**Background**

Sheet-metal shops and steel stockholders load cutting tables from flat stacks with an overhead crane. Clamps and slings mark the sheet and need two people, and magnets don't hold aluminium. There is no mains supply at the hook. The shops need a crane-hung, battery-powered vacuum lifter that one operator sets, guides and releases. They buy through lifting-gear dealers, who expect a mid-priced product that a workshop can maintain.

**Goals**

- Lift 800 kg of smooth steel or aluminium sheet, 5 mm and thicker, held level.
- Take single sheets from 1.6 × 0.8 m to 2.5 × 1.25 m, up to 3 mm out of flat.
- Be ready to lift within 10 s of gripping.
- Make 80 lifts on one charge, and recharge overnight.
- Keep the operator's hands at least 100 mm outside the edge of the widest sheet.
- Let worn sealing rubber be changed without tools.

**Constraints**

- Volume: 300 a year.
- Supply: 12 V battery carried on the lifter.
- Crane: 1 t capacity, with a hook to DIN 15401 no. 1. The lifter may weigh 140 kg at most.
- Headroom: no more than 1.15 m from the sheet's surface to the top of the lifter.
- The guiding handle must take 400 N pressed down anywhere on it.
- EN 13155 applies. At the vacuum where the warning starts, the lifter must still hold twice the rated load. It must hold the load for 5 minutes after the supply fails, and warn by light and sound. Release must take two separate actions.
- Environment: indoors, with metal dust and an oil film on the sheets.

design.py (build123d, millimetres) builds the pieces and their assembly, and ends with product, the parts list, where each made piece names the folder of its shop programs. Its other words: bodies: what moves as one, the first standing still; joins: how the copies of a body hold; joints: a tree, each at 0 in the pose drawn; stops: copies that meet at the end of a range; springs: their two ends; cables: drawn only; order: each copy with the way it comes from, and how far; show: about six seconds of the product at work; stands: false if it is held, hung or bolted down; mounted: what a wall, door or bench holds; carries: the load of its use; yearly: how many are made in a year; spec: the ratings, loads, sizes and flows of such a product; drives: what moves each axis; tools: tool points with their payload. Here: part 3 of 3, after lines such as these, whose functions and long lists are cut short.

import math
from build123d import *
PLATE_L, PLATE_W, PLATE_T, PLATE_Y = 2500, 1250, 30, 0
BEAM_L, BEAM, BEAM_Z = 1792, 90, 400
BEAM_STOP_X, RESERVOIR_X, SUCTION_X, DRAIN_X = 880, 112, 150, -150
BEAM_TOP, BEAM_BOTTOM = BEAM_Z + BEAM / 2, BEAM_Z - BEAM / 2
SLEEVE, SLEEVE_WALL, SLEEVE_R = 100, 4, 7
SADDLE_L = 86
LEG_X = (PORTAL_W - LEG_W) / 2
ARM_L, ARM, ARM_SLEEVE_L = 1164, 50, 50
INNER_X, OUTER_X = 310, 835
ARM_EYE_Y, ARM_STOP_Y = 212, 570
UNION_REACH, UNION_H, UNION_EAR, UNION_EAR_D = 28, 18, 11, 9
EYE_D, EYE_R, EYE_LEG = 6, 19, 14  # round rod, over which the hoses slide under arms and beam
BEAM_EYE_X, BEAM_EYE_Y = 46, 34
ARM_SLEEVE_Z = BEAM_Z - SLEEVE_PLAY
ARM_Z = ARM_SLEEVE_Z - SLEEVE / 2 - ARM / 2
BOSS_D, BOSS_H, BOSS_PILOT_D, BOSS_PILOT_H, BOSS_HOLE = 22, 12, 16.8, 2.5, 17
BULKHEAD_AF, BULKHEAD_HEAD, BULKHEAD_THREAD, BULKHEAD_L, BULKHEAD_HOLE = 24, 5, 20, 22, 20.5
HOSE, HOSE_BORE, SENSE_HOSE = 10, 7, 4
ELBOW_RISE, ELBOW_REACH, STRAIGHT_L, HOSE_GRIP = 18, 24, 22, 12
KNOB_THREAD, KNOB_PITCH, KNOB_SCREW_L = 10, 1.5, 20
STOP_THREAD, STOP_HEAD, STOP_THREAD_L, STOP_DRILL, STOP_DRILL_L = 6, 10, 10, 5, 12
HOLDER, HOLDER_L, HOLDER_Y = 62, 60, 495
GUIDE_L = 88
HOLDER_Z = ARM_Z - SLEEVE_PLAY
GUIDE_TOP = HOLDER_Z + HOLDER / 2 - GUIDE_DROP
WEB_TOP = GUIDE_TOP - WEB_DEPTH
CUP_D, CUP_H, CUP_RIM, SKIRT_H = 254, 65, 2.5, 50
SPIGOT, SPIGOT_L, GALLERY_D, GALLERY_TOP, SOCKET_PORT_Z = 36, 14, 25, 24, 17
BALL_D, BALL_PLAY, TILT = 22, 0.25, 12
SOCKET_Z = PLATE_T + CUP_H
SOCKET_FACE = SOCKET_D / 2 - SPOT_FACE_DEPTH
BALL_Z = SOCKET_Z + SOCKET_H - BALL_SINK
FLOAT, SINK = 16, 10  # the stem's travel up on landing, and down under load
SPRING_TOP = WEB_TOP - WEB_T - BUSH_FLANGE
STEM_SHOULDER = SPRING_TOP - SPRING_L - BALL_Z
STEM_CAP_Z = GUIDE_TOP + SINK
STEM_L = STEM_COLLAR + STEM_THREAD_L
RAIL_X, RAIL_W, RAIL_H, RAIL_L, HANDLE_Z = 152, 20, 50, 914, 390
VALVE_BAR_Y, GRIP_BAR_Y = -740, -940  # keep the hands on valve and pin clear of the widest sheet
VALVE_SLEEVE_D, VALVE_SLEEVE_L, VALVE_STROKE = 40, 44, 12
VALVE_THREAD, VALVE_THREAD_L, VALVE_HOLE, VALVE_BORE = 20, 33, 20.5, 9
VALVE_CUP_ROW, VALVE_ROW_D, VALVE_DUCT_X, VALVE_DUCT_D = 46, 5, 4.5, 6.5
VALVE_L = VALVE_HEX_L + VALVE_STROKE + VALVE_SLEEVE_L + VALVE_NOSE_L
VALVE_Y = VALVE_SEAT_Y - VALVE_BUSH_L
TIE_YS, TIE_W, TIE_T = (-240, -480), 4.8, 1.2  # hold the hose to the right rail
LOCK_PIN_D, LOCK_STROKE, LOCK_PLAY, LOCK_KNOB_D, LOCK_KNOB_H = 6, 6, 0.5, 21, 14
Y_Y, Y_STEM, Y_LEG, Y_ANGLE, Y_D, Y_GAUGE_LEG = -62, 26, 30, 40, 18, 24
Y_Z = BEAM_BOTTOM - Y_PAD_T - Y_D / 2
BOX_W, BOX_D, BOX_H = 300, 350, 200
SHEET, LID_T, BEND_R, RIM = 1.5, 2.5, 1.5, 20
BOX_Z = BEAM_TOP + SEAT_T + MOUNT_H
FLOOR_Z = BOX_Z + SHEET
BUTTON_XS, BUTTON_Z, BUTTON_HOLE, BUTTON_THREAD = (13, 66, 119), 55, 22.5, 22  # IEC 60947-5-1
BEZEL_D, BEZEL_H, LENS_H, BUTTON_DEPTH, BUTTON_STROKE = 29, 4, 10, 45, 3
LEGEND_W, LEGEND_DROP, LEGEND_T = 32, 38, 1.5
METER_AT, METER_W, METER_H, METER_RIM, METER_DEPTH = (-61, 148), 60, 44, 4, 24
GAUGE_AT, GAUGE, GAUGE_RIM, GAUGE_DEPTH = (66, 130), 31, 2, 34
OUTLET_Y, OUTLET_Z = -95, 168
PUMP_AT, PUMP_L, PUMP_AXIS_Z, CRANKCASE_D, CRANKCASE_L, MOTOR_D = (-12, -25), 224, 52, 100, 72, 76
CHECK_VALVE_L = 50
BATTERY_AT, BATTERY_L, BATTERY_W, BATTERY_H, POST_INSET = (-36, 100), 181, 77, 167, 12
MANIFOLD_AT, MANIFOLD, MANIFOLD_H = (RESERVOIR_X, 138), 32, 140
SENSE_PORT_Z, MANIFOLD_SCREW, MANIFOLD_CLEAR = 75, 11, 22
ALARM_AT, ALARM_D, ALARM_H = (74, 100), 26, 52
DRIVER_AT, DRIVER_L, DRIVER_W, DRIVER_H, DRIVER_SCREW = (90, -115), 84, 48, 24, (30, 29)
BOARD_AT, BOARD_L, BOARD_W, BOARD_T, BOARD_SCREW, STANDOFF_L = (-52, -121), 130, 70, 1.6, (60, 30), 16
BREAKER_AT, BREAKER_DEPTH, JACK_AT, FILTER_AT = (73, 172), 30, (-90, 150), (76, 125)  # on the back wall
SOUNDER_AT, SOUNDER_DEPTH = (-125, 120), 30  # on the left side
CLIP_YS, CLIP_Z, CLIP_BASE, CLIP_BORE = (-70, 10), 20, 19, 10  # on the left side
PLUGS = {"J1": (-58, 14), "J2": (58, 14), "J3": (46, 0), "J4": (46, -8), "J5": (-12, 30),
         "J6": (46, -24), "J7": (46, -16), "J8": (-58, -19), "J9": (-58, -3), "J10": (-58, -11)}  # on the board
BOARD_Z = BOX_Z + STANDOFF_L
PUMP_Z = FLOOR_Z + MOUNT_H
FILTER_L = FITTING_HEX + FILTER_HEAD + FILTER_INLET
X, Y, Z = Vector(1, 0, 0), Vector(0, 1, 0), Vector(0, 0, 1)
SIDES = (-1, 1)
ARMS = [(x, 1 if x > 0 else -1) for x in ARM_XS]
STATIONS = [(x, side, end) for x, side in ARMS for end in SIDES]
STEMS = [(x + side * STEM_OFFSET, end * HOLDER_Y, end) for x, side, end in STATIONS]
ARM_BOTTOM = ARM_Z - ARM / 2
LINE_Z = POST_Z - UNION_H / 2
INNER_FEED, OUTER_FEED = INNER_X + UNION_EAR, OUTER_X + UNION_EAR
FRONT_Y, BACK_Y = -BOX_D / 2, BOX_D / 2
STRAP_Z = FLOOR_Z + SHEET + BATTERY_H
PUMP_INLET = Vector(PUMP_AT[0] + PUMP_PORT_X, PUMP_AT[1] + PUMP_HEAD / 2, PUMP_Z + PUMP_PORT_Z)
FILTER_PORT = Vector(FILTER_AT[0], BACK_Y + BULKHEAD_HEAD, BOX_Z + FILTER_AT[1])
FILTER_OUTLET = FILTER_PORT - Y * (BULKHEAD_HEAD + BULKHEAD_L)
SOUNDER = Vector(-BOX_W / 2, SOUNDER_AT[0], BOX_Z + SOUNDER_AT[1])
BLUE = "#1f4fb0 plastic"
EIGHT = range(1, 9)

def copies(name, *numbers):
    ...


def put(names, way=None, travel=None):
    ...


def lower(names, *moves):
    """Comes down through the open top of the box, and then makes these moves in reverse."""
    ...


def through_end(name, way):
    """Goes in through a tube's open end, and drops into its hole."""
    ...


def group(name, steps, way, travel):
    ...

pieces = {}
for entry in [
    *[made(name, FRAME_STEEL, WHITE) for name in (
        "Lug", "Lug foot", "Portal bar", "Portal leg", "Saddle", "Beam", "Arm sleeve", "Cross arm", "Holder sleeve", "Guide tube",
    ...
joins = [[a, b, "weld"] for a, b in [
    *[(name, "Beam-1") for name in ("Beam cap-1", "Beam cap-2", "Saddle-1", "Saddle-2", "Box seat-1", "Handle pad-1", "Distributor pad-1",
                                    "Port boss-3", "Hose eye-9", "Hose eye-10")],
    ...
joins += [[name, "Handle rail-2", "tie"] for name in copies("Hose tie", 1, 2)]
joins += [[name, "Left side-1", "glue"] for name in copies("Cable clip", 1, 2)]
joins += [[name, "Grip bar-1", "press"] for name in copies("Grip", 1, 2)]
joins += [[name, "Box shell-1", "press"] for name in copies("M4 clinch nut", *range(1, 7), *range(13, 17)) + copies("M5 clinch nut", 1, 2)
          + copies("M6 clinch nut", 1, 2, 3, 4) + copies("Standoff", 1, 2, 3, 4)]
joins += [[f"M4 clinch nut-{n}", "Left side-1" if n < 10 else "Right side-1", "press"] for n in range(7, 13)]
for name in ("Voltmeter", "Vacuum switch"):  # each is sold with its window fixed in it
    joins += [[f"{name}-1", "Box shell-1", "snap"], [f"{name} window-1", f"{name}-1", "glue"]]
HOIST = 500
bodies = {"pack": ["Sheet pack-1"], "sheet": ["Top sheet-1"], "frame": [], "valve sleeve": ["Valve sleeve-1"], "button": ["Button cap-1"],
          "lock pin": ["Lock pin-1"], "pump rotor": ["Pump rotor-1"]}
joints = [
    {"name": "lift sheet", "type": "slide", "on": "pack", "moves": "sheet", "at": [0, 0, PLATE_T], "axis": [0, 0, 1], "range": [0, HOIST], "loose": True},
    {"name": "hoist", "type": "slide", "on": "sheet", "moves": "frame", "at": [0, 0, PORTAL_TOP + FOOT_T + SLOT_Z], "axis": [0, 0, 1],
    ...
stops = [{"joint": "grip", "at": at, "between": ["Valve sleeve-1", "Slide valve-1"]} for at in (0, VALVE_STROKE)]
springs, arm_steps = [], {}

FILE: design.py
ARM_TRAVEL = OUTER_X - INNER_X - CUP_D
HOLDER_IN = HOLDER_Y - HOLDER_L / 2 - ARM_EYE_Y - EYE_D / 2
CUP_TURN = 30
HOLDER_OUT = ARM_STOP_Y - STOP_HEAD / 2 - HOLDER_Y - HOLDER_L / 2


def knob_joint(name, number, on, at, way, work):
    bodies[name] = [f"Star knob-{number}"]
    joints.append({"name": name, "type": "screw", "on": on, "moves": name, "at": list(at), "axis": list(way), "pitch": KNOB_PITCH,
                   "range": [0, 10 * 360], "comes_out": True})
    stops.append({"joint": name, "at": 0, "between": [f"Star knob-{number}", work]})


# Each arm slides away from the place where it stands, until its cups meet its neighbour's.
for a, (x, side) in enumerate(ARMS, 1):
    outer, name, tube = abs(x) == OUTER_X, f"arm {a}", f"Cross arm-{a}"
    ends, neighbour, half = (2 * a - 1, 2 * a), a + 1 if a % 2 else a - 1, (side + 3) // 2
    feed, feed_screws = f"Tee-{half}" if outer else f"Cross-{half}", copies("Fitting screw", *ends)
    bosses, screws = (copies(piece, *(n + 2 for n in ends)) for piece in ("Stop boss", "Stop screw"))
    fixtures = [f"Fitting post-{a}", *copies("Hose eye", *ends)]
    welded = [*copies("Arm cap", *ends), *bosses, *fixtures, f"Arm sleeve-{a}"]
    bodies[name] = [tube, *welded, f"Weld nut-{8 + a}", feed, *feed_screws, *screws]
    joins += [[piece, tube, "weld"] for piece in welded] + [[f"Weld nut-{8 + a}", f"Arm sleeve-{a}", "weld"]]
    back = BEAM_STOP_X - STOP_HEAD / 2 - OUTER_X - ARM_SLEEVE_L / 2 if outer else INNER_X - ARM_SLEEVE_L / 2 - LEG_X - SADDLE_L / 2
    joints.append({"name": name, "type": "slide", "on": "frame", "moves": name, "at": [x, 0, BEAM_Z], "axis": [-side if outer else side, 0, 0],
                   "range": [-back, ARM_TRAVEL], "after": {f"arm knob {a}": 360}, "holds_by": [f"Star knob-{8 + a}", "Beam-1"]})
    stops += [{"joint": name, "at": -back, "between": [f"Arm sleeve-{a}", f"Stop screw-{half}" if outer else f"Saddle-{half}"]},
              {"joint": name, "at": ARM_TRAVEL, "between": [f"Cup-{2 * a}", f"Cup-{2 * neighbour}"]}]
    knob_joint(f"arm knob {a}", 8 + a, name, (x, side * SLEEVE / 2, ARM_SLEEVE_Z), Y * side, "Beam-1")
    steps = [put(tube), *[through_end(boss_name, Y * end) for boss_name, end in zip(bosses, SIDES)],
             *[put(f"Arm cap-{n}", Y * end, 20) for n, end in zip(ends, SIDES)],
             put(fixtures, -Z, 20), put(f"Arm sleeve-{a}", Z, 20), put(f"Weld nut-{8 + a}", Y * side, 20)]
    for n, end in zip(ends, SIDES):
        sx, sy, _ = STEMS[n - 1]
        holder_body, stem_body, cup_body = f"holder {n}", f"stem {n}", f"cup {n}"
        bodies[holder_body] = [f"{piece}-{n}" for piece in ("Holder sleeve", "Guide tube", "Weld nut", "Lower bush", "Upper bush", "Load spring", "Stem spring")]
        bodies[stem_body] = [f"{piece}-{n}" for piece in ("Stem", "Stem cap", "Cap nut")]
        bodies[cup_body] = [f"{piece}-{n}" for piece in (
            "Socket", "Collar", "Lock screw", "O-ring", "Inlet screen", "Backing disc", "Cup", "Support ring")]
        bodies[cup_body].append(f"Elbow-{n + 3}")  # the first three are on the pump box
        joins += [[f"Guide tube-{n}", f"Holder sleeve-{n}", "weld"], [f"Weld nut-{n}", f"Holder sleeve-{n}", "weld"],
                  [f"Lower bush-{n}", f"Guide tube-{n}", "press"], [f"Upper bush-{n}", f"Guide tube-{n}", "press"],
                  [f"Cup-{n}", f"Backing disc-{n}", "press"], [f"Support ring-{n}", f"Backing disc-{n}", "press"],
                  [f"Inlet screen-{n}", f"Socket-{n}", "press"]]
        joints += [
            {"name": holder_body, "type": "slide", "on": name, "moves": holder_body, "at": [x, sy, ARM_Z], "axis": [0, -end, 0],
             "range": [-HOLDER_OUT, HOLDER_IN], "after": {f"holder knob {n}": 360}, "holds_by": [f"Star knob-{n}", tube]},
            {"name": stem_body, "type": "slide", "on": holder_body, "moves": stem_body, "at": [sx, sy, GUIDE_TOP], "axis": [0, 0, 1],
             "range": [-SINK, FLOAT], "after": {"hoist": SINK}},
            {"name": cup_body, "type": "ball", "on": stem_body, "moves": cup_body, "at": [sx, sy, BALL_Z], "axis": [0, 0, 1],
             "range": {"tilt": [-TILT, TILT], "lean": [-TILT, TILT], "turn": [-CUP_TURN, CUP_TURN]}, "holds_by": "load"}]
        stops += [{"joint": holder_body, "at": -HOLDER_OUT, "between": [f"Holder sleeve-{n}", f"Stop screw-{n + 2}"]},
                  {"joint": holder_body, "at": HOLDER_IN, "between": [f"Holder sleeve-{n}", f"Hose eye-{n}"]},
                  {"joint": stem_body, "at": -SINK, "between": [f"Stem cap-{n}", f"Guide tube-{n}"]},
                  {"joint": stem_body, "at": FLOAT, "between": [f"Stem-{n}", f"Upper bush-{n}"]}]
        springs += [{"copy": f"Stem spring-{n}", "from": [stem_body, [sx, sy, BALL_Z + STEM_SHOULDER]], "to": [holder_body, [sx, sy, SPRING_TOP]]},
                    {"copy": f"Load spring-{n}", "from": [holder_body, [sx, sy, WEB_TOP]], "to": [stem_body, [sx, sy, STEM_CAP_Z]]}]
        knob_joint(f"holder knob {n}", n, holder_body, (x - side * HOLDER / 2, sy, HOLDER_Z), X * -side, tube)
        steps += group(holder_body, [
            put(f"Holder sleeve-{n}"), put(f"Guide tube-{n}", X * side, 30), put(f"Weld nut-{n}", X * -side, 20),
            put(f"Upper bush-{n}", -Z, GUIDE_L), put(f"Lower bush-{n}", -Z, 30),
            *group(stem_body, [put(f"Stem-{n}"), put(f"Collar-{n}", Z, STEM_L), put(f"Stem spring-{n}", Z, 110)], -Z, 130),
            put(f"Load spring-{n}", Z, 60), put(f"Stem cap-{n}", Z, 20), put(f"Cap nut-{n}", Z, 20), put(f"Star knob-{n}", X * -side, 25),
            *group(cup_body, [put(f"Backing disc-{n}"), put(f"Support ring-{n}", -Z, 15), put(f"Cup-{n}", Z, 70), put(f"O-ring-{n}", Z, 10),
                              put(f"Socket-{n}", Z, 25), put(f"Inlet screen-{n}", -Z, 60),
                              put(f"Elbow-{n + 3}", Y * -end, 15)], -Z, 40),
            put(f"Lock screw-{n}", Y * -end, 15)], Y * end, 180)
    steps += [put(screws, -Z, 15), put(feed, -Z, 20), put(feed_screws, -Z, 30), put(f"Star knob-{8 + a}", Y * side, 25)]
    arm_steps[a] = group(name, steps, X * side, BEAM_L / 2 + 60 - abs(x))

frame_steps = [
    put("Beam-1"), through_end("Stop boss-1", -X), through_end("Stop boss-2", X),
    put("Beam cap-1", -X, 20), put("Beam cap-2", X, 20), put("Saddle-1", -X, 730), put("Saddle-2", X, 730),
    put(copies("Port boss", 1, 3), Y, 20), put(["Port boss-2", "Distributor pad-1", *copies("Hose eye", 9, 10)], -Z, 20),
    put("Handle pad-1", -Y, 20), put("Box seat-1", Z, 40),
    put(copies("Portal leg", 1, 2), Z, 20), put("Portal bar-1", Z, 120), put(copies("Corner brace", 1, 2), -Y, 70),
    put("Lug foot-1", Z, 20), put("Lug-1", Z, 20)]
handle_steps = [
    put("Handle flange-1"), put(copies("Handle rail", 1, 2), -Y, 20), put("Valve bar-1", Z, 60), put("Valve bush-1", Y, 25), put("Grip bar-1", X, 480),
    put(copies("Rail cap", 1, 2), -Y, 20), put("Lock lug-1", -Z, 20), put("Grip-1", -X, 150), put("Grip-2", X, 150),
    put(["Slide valve-1", "Valve sleeve-1"], -Y, 45), put("Valve nut-1", Y, 25), put(["Lock plunger-1", "Lock pin-1"], -Z, 25)]
box_steps = [
    put("Box shell-1"), put("Battery tray-1", Z, 220), put(copies("M4 clinch nut", *range(1, 7), *range(13, 17)) + copies("M5 clinch nut", 1, 2), -Z, 10),
    put(copies("M6 clinch nut", 1, 2, 3, 4), Z, 10), put(copies("Standoff", 1, 2, 3, 4), -Z, 25),
    *group("left side", [put("Left side-1"), put(copies("M4 clinch nut", 7, 8, 9), -Z, 10)], -X, 30),
    *group("right side", [put("Right side-1"), put(copies("M4 clinch nut", 10, 11, 12), -Z, 10)], X, 30),
    put(copies("Rubber mount", 1, 2, 3, 4), -Z, 20), lower(copies("Cable clip", 1, 2), X * 25),
    lower("Relay board-1", Z * 20, Y * 20), put(copies("Board screw", 1, 2, 3, 4), Z, 200),
    lower("Pump driver-1", Z * 20, X * -10), put(copies("M4 screw", 13, 14, 15, 16), Z, 220),
    put("Bulkhead-2", -Z, 30), put("Bulkhead nut-2", Z, 220), put("Alarm switch-1", Z, 220),
    put("Bulkhead-3", Y, 30), lower("Bulkhead nut-3", Y * -32), put(["Filter head-1", "Filter bowl-1"], Y, 15),
    *group("manifold", [put("Manifold-1"), put("Gauge fitting-1", -X, 10), put("Elbow-2", Z, 15)], Z, 220),
    put(copies("M4 screw", 17, 18), -Z, 20), lower("Straight fitting-4", Y * -15),
    *group("pump", [put(["Pump-1", "Pump rotor-1"]), put(copies("Rubber mount", 5, 6, 7, 8), -Z, 20), put(copies("Pump nut", 1, 2, 3, 4), Z, 10),
                    put(["Check valve-1", "Silencer-1"], Y, 15)], Z, 220),
    put(copies("M6 screw", 1, 2, 3, 4), -Z, 20),
    put(copies("Battery rod", 1, 2), Z, 220), put(copies("Rod nut", 1, 2), Z, 220), put("Battery-1", Z, 220),
    put("Battery strap-1", Z, 60), put(copies("Strap nut", 1, 2), Z, 40),
    put(["Voltmeter-1", "Voltmeter window-1"], -Y, 35), put(["Vacuum switch-1", "Vacuum switch window-1"], -Y, 45),
    put(copies("Legend plate", 1, 2, 3), -Y, 10), put(["Green lamp-1", "Red lamp-1"], -Y, 55), put(["Power button-1", "Button cap-1"], -Y, 55),
    lower(copies("Ring nut", 1, 2, 3), Y * 48, X * -25, Y * 14), lower("Breaker-1", Y * -37), put("Breaker nut-1", Y, 20),
    put("Charge socket-1", Y, 20), lower("Socket nut-1", Y * -22), put("Sounder-1", -X, 40), lower("Ring nut-4", X * 40),
    put("Bulkhead-1", X, 30), lower("Bulkhead nut-1", X * -32), put("Elbow-1", X, 15), lower("Elbow-3", X * -15),
    *group("lid", [put("Carry bow-1"), put(copies("Carry foot", 1, 2), -Z, 45), put("Lid-1", -Z, 20), put(copies("Carry nut", 1, 2), -Z, 20)], Z, 20),
    put(copies("M4 screw", *range(1, 13)), Z, 15)]

order = [
    *frame_steps, *arm_steps[2], *arm_steps[3], *arm_steps[1], *arm_steps[4],
    put(copies("Stop screw", 1, 2), -Z, 15), put("Drain plug-1", -Z, 20),
    put("Distributor-1", -Z, 20), put(copies("Distributor screw", 1, 2), -Z, 20), put(copies("Straight fitting", 1, 3), Y, 15),
    *group("box", box_steps, -Y, 420), put(copies("Seat screw", 1, 2, 3, 4), -Z, 20), put(["Straight fitting-2", "Alarm fitting-1"], -Z, 50),
    *group("handle", handle_steps, -Y, 150), put(copies("Handle bolt", 1, 2, 3, 4), -Y, 25),
    {**put(copies("Hose tie", 1, 2)), "in_place": "tied"}, put("Top sheet-1", -Z, 20), put("Sheet pack-1", -Z, 20)]
apart = {name for names in bodies.values() for name in names}


def fitted(steps):
    return [name for step in steps for name in (fitted(step["steps"]) if "group" in step else step["put"]) if name[0] != "@"]


bodies["frame"] = [name for name in fitted(order) if name not in apart]


def run(d, finish, *points, body="frame"):
    """A hose or lead through (point, direction) or (point, direction, body)."""
    return {"d": d, "finish": finish, "through": [[p[2] if len(p) > 2 else body, list(Vector(p[0])), list(Vector(p[1]).normalized())] for p in points]}


# Hoses, 10 x 7 polyurethane: cups, tees and crosses, distributor, slide valve, manifold, reservoir, filter, check valve, pump.
HOSE_X, HOSE_Z = RAIL_X - (RAIL_W + HOSE) / 2, HANDLE_Z + (RAIL_H - HOSE) / 2
BIGHT_X, BIGHT_Y, BIGHT_R = 70, 240, 36  # a bight under the box hangs in its eye, and pays out an inner arm's travel without a kink
BOW_X, BOW_Y, BOW_Z = 130, 42, -26  # slack for the widest setting of two arms; at the closest it clears the sheet
EYE_HOSE_X, EYE_HOSE_Z = 8, 20  # where a hose lies in an eye
TURN_R, TURN_Y, TURN_Z = 33, GRIP_BAR_Y + 16, HANDLE_Z - 14
hoses = []
for n, ((x, side, end), (sx, sy, _)) in enumerate(zip(STATIONS, STEMS), 1):
    port_y, on_arm = sy - end * (SOCKET_FACE + ELBOW_RISE), f"arm {(n + 1) // 2}"
    hoses.append(run(HOSE, BLUE, ((x + side * UNION_EAR, end * UNION_REACH, LINE_Z), Y * end, on_arm),
                     ((x + side * EYE_HOSE_X, end * ARM_EYE_Y, ARM_BOTTOM - EYE_HOSE_Z), Y * end, on_arm),
                     ((x + side * 2 * EYE_HOSE_X, end * (ARM_EYE_Y + 112), ARM_BOTTOM - EYE_HOSE_Z), (side * 0.15, end, 0), on_arm),
                     ((sx, port_y, LINE_Z - 62), -Z, f"holder {n}"), ((sx, port_y, SOCKET_Z + SOCKET_PORT_Z + ELBOW_REACH), -Z, f"cup {n}")))
for s, inner, outer in ((-1, "arm 2", "arm 1"), (1, "arm 3", "arm 4")):
    way, eye_z = Vector(s * math.sin(math.radians(Y_ANGLE)), math.cos(math.radians(Y_ANGLE)), 0), BEAM_BOTTOM - EYE_HOSE_Z
    hoses.append(run(HOSE, BLUE, (Vector(0, Y_Y, Y_Z) + way * Y_LEG, way), ((s * (BEAM_EYE_X - EYE_HOSE_X), BEAM_EYE_Y, Y_Z), Y),
                     ((s * (BIGHT_X - BIGHT_R), BIGHT_Y, Y_Z - 2), Y), ((s * BIGHT_X, BIGHT_Y + BIGHT_R, Y_Z - 4), X * s),
                     ((s * (BIGHT_X + BIGHT_R), BIGHT_Y, eye_z), -Y), ((s * (BEAM_EYE_X + EYE_HOSE_X), BEAM_EYE_Y, eye_z), -Y),
                     ((s * (BIGHT_X + 36), -20, Y_Z - 22), (s, 0, -0.25)), ((s * (INNER_FEED - 100), -10, LINE_Z + 18), (s, 0.12, -0.28), inner),
                     ((s * (INNER_FEED - UNION_REACH), 0, LINE_Z), X * s, inner)))
    hoses.append(run(HOSE, BLUE, ((s * (INNER_FEED + UNION_REACH), 0, LINE_Z), X * s, inner), ((s * (INNER_FEED + BOW_X), BOW_Y, LINE_Z + BOW_Z), X * s, inner),
                     ((s * (OUTER_FEED - BOW_X), BOW_Y, LINE_Z + BOW_Z), X * s, outer), ((s * (OUTER_FEED - UNION_REACH), 0, LINE_Z), X * s, outer)))
OUTLET = Vector(BOX_W / 2 + BULKHEAD_HEAD + ELBOW_RISE, OUTLET_Y, BOX_Z + OUTLET_Z)
MANIFOLD_MOUTH = Vector(*MANIFOLD_AT, FLOOR_Z + MANIFOLD_H + ELBOW_RISE) - Y * ELBOW_REACH
FILTER_MOUTH, SUCTION_MOUTH = FILTER_PORT + Y * FILTER_L, Vector(SUCTION_X, BEAM / 2 + BOSS_H + STRAIGHT_L, BEAM_Z)
hoses += [
    run(HOSE, BLUE, ((0, VALVE_Y + VALVE_THREAD_L, HANDLE_Z), Y), ((0, Y_Y - Y_STEM, Y_Z), Y)),
    run(HOSE, BLUE, (OUTLET - Z * ELBOW_REACH, -Z), ((OUTLET.X, OUTLET_Y + 15, BOX_Z + 10), -Z),
        ((HOSE_X + 14, OUTLET_Y - 20, HOSE_Z + 15), (-0.5, -0.85, -0.15)), ((HOSE_X - 4, FRONT_Y, HOSE_Z + 8), (0, -1, -0.15)),
        *[((HOSE_X, y, HOSE_Z), -Y) for y in TIE_YS], ((HOSE_X - 1, VALVE_BAR_Y, HOSE_Z + HOSE + 1), -Y),
        ((HOSE_X - 1, TURN_Y + TURN_R, TURN_Z + 7), (0, -1, -0.3)), ((HOSE_X - 1 - TURN_R, TURN_Y, TURN_Z), -X), ((TURN_R, TURN_Y, TURN_Z), -X),
        ((0, TURN_Y + TURN_R, TURN_Z + 6), (0, 1, 0.2)), ((0, VALVE_Y - VALVE_L, HANDLE_Z), Y)),
    run(HOSE, BLUE, ((BOX_W / 2 - BULKHEAD_L - ELBOW_RISE, OUTLET_Y + ELBOW_REACH, OUTLET.Z), Y), (MANIFOLD_MOUTH, Y)),
    run(HOSE, BLUE, ((*MANIFOLD_AT, FLOOR_Z - STRAIGHT_L), -Z), ((RESERVOIR_X, BEAM / 2 + BOSS_H + STRAIGHT_L, BEAM_Z), -Y)),
    run(HOSE, BLUE, (SUCTION_MOUTH, Y), ((SUCTION_X - 30, BACK_Y + 40, BEAM_Z + 10), (-0.3, 1, 0.4)), (FILTER_MOUTH + Vector(6, 50, -54), Z), (FILTER_MOUTH, -Y)),
    run(HOSE, BLUE, (FILTER_OUTLET - Y * STRAIGHT_L, -Y), (PUMP_INLET + Y * CHECK_VALVE_L, -Y)),
    run(SENSE_HOSE, BLUE, ((0, Y_Y + Y_GAUGE_LEG, Y_Z), Y), ((0, 60, Y_Z), Y), ((40, 100, Y_Z + 40), (0.7, 0.1, 0.7)),
        ((*ALARM_AT, BOX_Z - BULKHEAD_HEAD - STRAIGHT_L), Z)),
    run(SENSE_HOSE, BLUE, ((MANIFOLD_AT[0] - MANIFOLD / 2 - STRAIGHT_L, MANIFOLD_AT[1], FLOOR_Z + SENSE_PORT_Z), -X),
        ((59, 122, FLOOR_Z + 85), (0, -1, 0.6)), ((59, 20, FLOOR_Z + 162), -Y), ((62, -70, FLOOR_Z + 160), (0, -1, -0.3)),
        ((GAUGE_AT[0], FRONT_Y + GAUGE_DEPTH, BOX_Z + GAUGE_AT[1] + 6), -Y))]


def plug(name):
    x, y = PLUGS[name]
    return (BOARD_AT[0] + x, BOARD_AT[1] + y, BOARD_Z + BOARD_T + 7), Z


def terminal(name, pole):
    x, y = PLUGS[name]
    side = 1 if x > 0 else -1
    return (BOARD_AT[0] + x + side * 6, BOARD_AT[1] + y + pole * 2.5, BOARD_Z + BOARD_T + 5), X * side


def panel_back(x, z, depth):
    return (x, FRONT_Y + depth, BOX_Z + z), -Y


def post(side):
    return (BATTERY_AT[0] + side * (BATTERY_L / 2 - POST_INSET), BATTERY_AT[1] - BATTERY_W / 2 + POST_INSET - 6, STRAP_Z - 9)


def pair(*points):
    """A red and a black wire side by side."""
    return [run(1.6, finish, *[(Vector(at) + Vector(1.25, 0, 1) * pole, way) for at, way in points]) for pole, finish in ((-1, RED), (1, "black rubber"))]


def clipped(dx, dz):
    return [((LANE_X + dx, y, BOX_Z + CLIP_Z + dz), Y) for y in CLIP_YS]


def breaker_tab(side):
    return BREAKER_AT[0] + side * 8, BACK_Y - SHEET - BREAKER_DEPTH - 8, BOX_Z + BREAKER_AT[1]


# Rails: 12 V from the 20 Ah battery through the 15 A breaker to J1 (8.5 A running, 12 A starting; 2.5 mm2);
#   switched 12 V, 0.3 A, through the power button at J3 or relay K3; 9 V, 50 mA, from the cell on the board if 12 V fails.
# Pump: relay K1, J2, driver, motor lead. The vacuum switch at J4 works K1; the power button cuts it, and never vents the cups.
# Alarm switch at J5 (cup side): vented cups sound nothing. From -10 kPa it works K3, so a lifter that grips is on, whatever the button says;
#   short of -60 kPa it gives the red lamp at J7 and the steady tone at J10, and beyond that the green lamp at J6.
# K2 drops under 10.9 V, or with the cell under 7.5 V: green goes out, and red comes on with the pulsed tone. The pump runs on.
# Voltmeter at J8. Charge socket at J9, 2 A, through a resettable fuse.
# A grey lead is one sheath round two to four cores; plugs, ring lugs and their boots are left out
RED, GREY = "red rubber", "#55585c plastic"
DRIVER_END = DRIVER_AT[0] - DRIVER_L / 2
LANE_X = SHEET + 2 + CLIP_BORE / 2 - BOX_W / 2
UNIT_DEPTH = BUTTON_DEPTH - LEGEND_T
SOUNDER_LEAD = [plug("J10"), (SOUNDER + Vector(SOUNDER_DEPTH + 14, -2, -18), Z), (SOUNDER + X * SOUNDER_DEPTH, -X)]
leads = [
    run(3.5, RED, (Vector(post(1)) + Vector(0, 6, 3), Z), ((48, 90, STRAP_Z + 14), (0.3, 1, 0)), (breaker_tab(-1), Y)),
    run(3.5, RED, terminal("J1", 1), *clipped(2.2, 1), ((LANE_X + 5, 50, BOX_Z + 70), Z),
        ((LANE_X + 5, 70, STRAP_Z - 15), (0, 0.5, 1)), ((-105, 112, STRAP_Z + 14), X), ((55, 108, STRAP_Z + 20), X), (breaker_tab(1), Y)),
    run(3.5, "black rubber", terminal("J1", -1), *clipped(0, -2.2), ((LANE_X + 11, 46, BOX_Z + 55), (0.1, 0, 1)),
        ((-120, 48, STRAP_Z - 30), Z), (post(-1), Y)),
    *[run(3.5, finish, terminal("J2", pole), ((DRIVER_END, DRIVER_AT[1] + pole * 4, FLOOR_Z + 12), X)) for pole, finish in ((1, RED), (-1, "black rubber"))],
    run(6, "black rubber", ((DRIVER_END, DRIVER_AT[1] + 18, FLOOR_Z + 10), -X), ((24, -78, FLOOR_Z + 14), (-0.3, 1, 0.2)),
        ((PUMP_AT[0], PUMP_AT[1], PUMP_Z + PUMP_AXIS_Z - MOTOR_D / 2), (-0.3, 0.3, 1))),
    *pair(plug("J6"), ((-6, -128, BOX_Z + 66), Y), ((3, -106, BOX_Z + 60), (1, 0.1, -0.3)), panel_back(BUTTON_XS[0], BUTTON_Z, UNIT_DEPTH)),
    *pair(plug("J7"), ((0, -118, BOX_Z + 78), (0.5, 1, 0)), ((42, -100, BOX_Z + 64), (1, 0, -0.3)), panel_back(BUTTON_XS[1], BUTTON_Z, UNIT_DEPTH)),
    run(4, GREY, plug("J3"), ((14, -98, BOX_Z + 46), (1, 0.3, 0)), ((92, -96, BOX_Z + 50), X), panel_back(BUTTON_XS[2], BUTTON_Z, UNIT_DEPTH)),
    run(3.5, GREY, plug("J4"), ((-12, -122, BOX_Z + 85), (0.2, 0.2, 1)), ((40, -108, BOX_Z + 120), X), panel_back(GAUGE_AT[0], GAUGE_AT[1] - 8, GAUGE_DEPTH)),
    *pair(plug("J8"), ((-96, -138, BOX_Z + 90), (0.2, 0.1, 1)), ((-80, -122, BOX_Z + 142), (0.8, 0.2, 0.5)), panel_back(*METER_AT, METER_DEPTH)),
    *[run(1.6, finish, *[(Vector(at) + Vector(1.5, 2, 0) * pole, way) for at, way in SOUNDER_LEAD])
      for pole, finish in ((-1, RED), (0, "yellow rubber"), (1, "black rubber"))],
    run(4, GREY, plug("J5"), ((-56, -78, BOX_Z + 42), (0.6, 0.8, 0)), ((-32, -56, BOX_Z + 16), (0.1, 0.8, -0.6)), ((-25, 10, BOX_Z + 10), (0.3, 1, 0)),
        ((45, 48, BOX_Z + 55), (0.6, 0.2, 0.8)), ((70, 80, BOX_Z + 98), (0.2, 1, 0)), ((*ALARM_AT, BOX_Z + BULKHEAD_L + ALARM_H), -Z)),
    run(3.5, GREY, plug("J9"), ((-126, -116, BOX_Z + 44), (-0.7, 0.7, 0)), *clipped(-1.8, 1.4), ((LANE_X - 2, 100, BOX_Z + 40), (0, 1, 0.3)),
        ((-132, 146, BOX_Z + 110), (0.3, 0.1, 1)), ((-104, 145, BOX_Z + JACK_AT[1] - 2), (1, 0, 0.2)), ((JACK_AT[0], BACK_Y - 13, BOX_Z + JACK_AT[1]), Y))]

# The air's way is one line through the hoses; it is listed from hose to hose (cup, slide valve, manifold, reservoir, filter)
VACUUM = -0.8  # bar; at the alarm's -0.6 the eight rigid dishes alone hold 19.9 kN, 2.5 times the rated load
CUP_X, CUP_Y, _ = STEMS[0]
flows = [{"of": "air", "bar": VACUUM, "in": list(start), "out": list(end), "bore": VALVE_ROW_D, **valve} for start, end, valve in [
    ((CUP_X, CUP_Y, SOCKET_Z), (CUP_X, CUP_Y + SOCKET_FACE + ELBOW_RISE, SOCKET_Z + SOCKET_PORT_Z + ELBOW_REACH - 3), {}),
    ((0, VALVE_Y + VALVE_THREAD_L - 3, HANDLE_Z), (0, VALVE_Y - VALVE_L + 3, HANDLE_Z), {"open": {"grip": 0}, "shut": {"grip": VALVE_STROKE}}),
    (MANIFOLD_MOUTH + Y * 3, (*MANIFOLD_AT, FLOOR_Z - STRAIGHT_L + 3), {}),
    ((RESERVOIR_X, BEAM / 2 + BOSS_H + STRAIGHT_L - 3, BEAM_Z), SUCTION_MOUTH - Y * 3, {}),
    (FILTER_MOUTH - Y * 3, FILTER_OUTLET - Y * (STRAIGHT_L - 3), {})]]

LANDED = 10  # how far the lifter's own weight takes the stems up
SET_OUT = {"arm 1": 180, "arm 4": 180, "arm 2": 60, "arm 3": 60, **{f"holder {n}": 160 for n in EIGHT}}
KNOBS = [name for name in bodies if "knob" in name]

product = {
    "name": "Eight-cup battery vacuum sheet lifter, 800 kg",
    "yearly": 300,
    "pieces": pieces,
    "bodies": bodies,
    "joins": joins,
    "joints": joints,
    "stops": stops,
    "springs": springs,
    "drives": [{"joint": "pump", "by": ["Pump-1", "Pump rotor-1"], "rated": 0.45, "peak": 0.7, "speed": 10200, "brake": False}],
    "tools": [{"on": "Beam-1", "at": [0, 0, PLATE_T], "payload_kg": 800}],
    "cables": hoses + leads,
    "order": order,
    "show": [
        {"move": {"release lock": LOCK_STROKE, "power": BUTTON_STROKE}, "seconds": 0.3},
        {"light": True, "seconds": 0.1},
        {"move": {"grip": VALVE_STROKE}, "seconds": 0.3},
        {"move": {"hoist": 300, **{name: 360 for name in KNOBS}}, "seconds": 0.9},
        {"move": {**SET_OUT, **{f"cup {n}.tilt": 8 for n in EIGHT}}, "seconds": 1.2},
        {"move": {**{name: 0 for name in KNOBS}, **{f"cup {n}.tilt": 0 for n in EIGHT}}, "seconds": 0.4},
        {"move": {"hoist": 0, "pump": 1440}, "seconds": 0.8},
        {"move": {"hoist": -LANDED, **{f"stem {n}": LANDED for n in EIGHT}, "pump": 2160}, "seconds": 0.3},
        {"move": {"grip": 0, "pump": 2880}, "seconds": 0.4},
        {"move": {"release lock": 0, "pump": 3240}, "seconds": 0.1},
        {"move": {"hoist": 0, **{f"stem {n}": 0 for n in EIGHT}, "pump": 3600}, "seconds": 0.3},
        {"move": {"lift sheet": HOIST, "pump": 5760}, "seconds": 1.6}],
    "stands": False,
    "mounted": ["Lug-1"],  # it hangs on the crane's hook
    "carries": [{"on": copies("Backing disc", *EIGHT), "newtons": 7850}],
    "spec": {"grams": 125000,
             "volts": 12, "watts": 105,
             "loads": [{"on": "Grip bar-1", "newtons": 400, "way": [0, 0, -1]}, {"on": "Carry bow-1", "newtons": 300, "way": [0, 0, 1]}],
             "flows": flows},
}
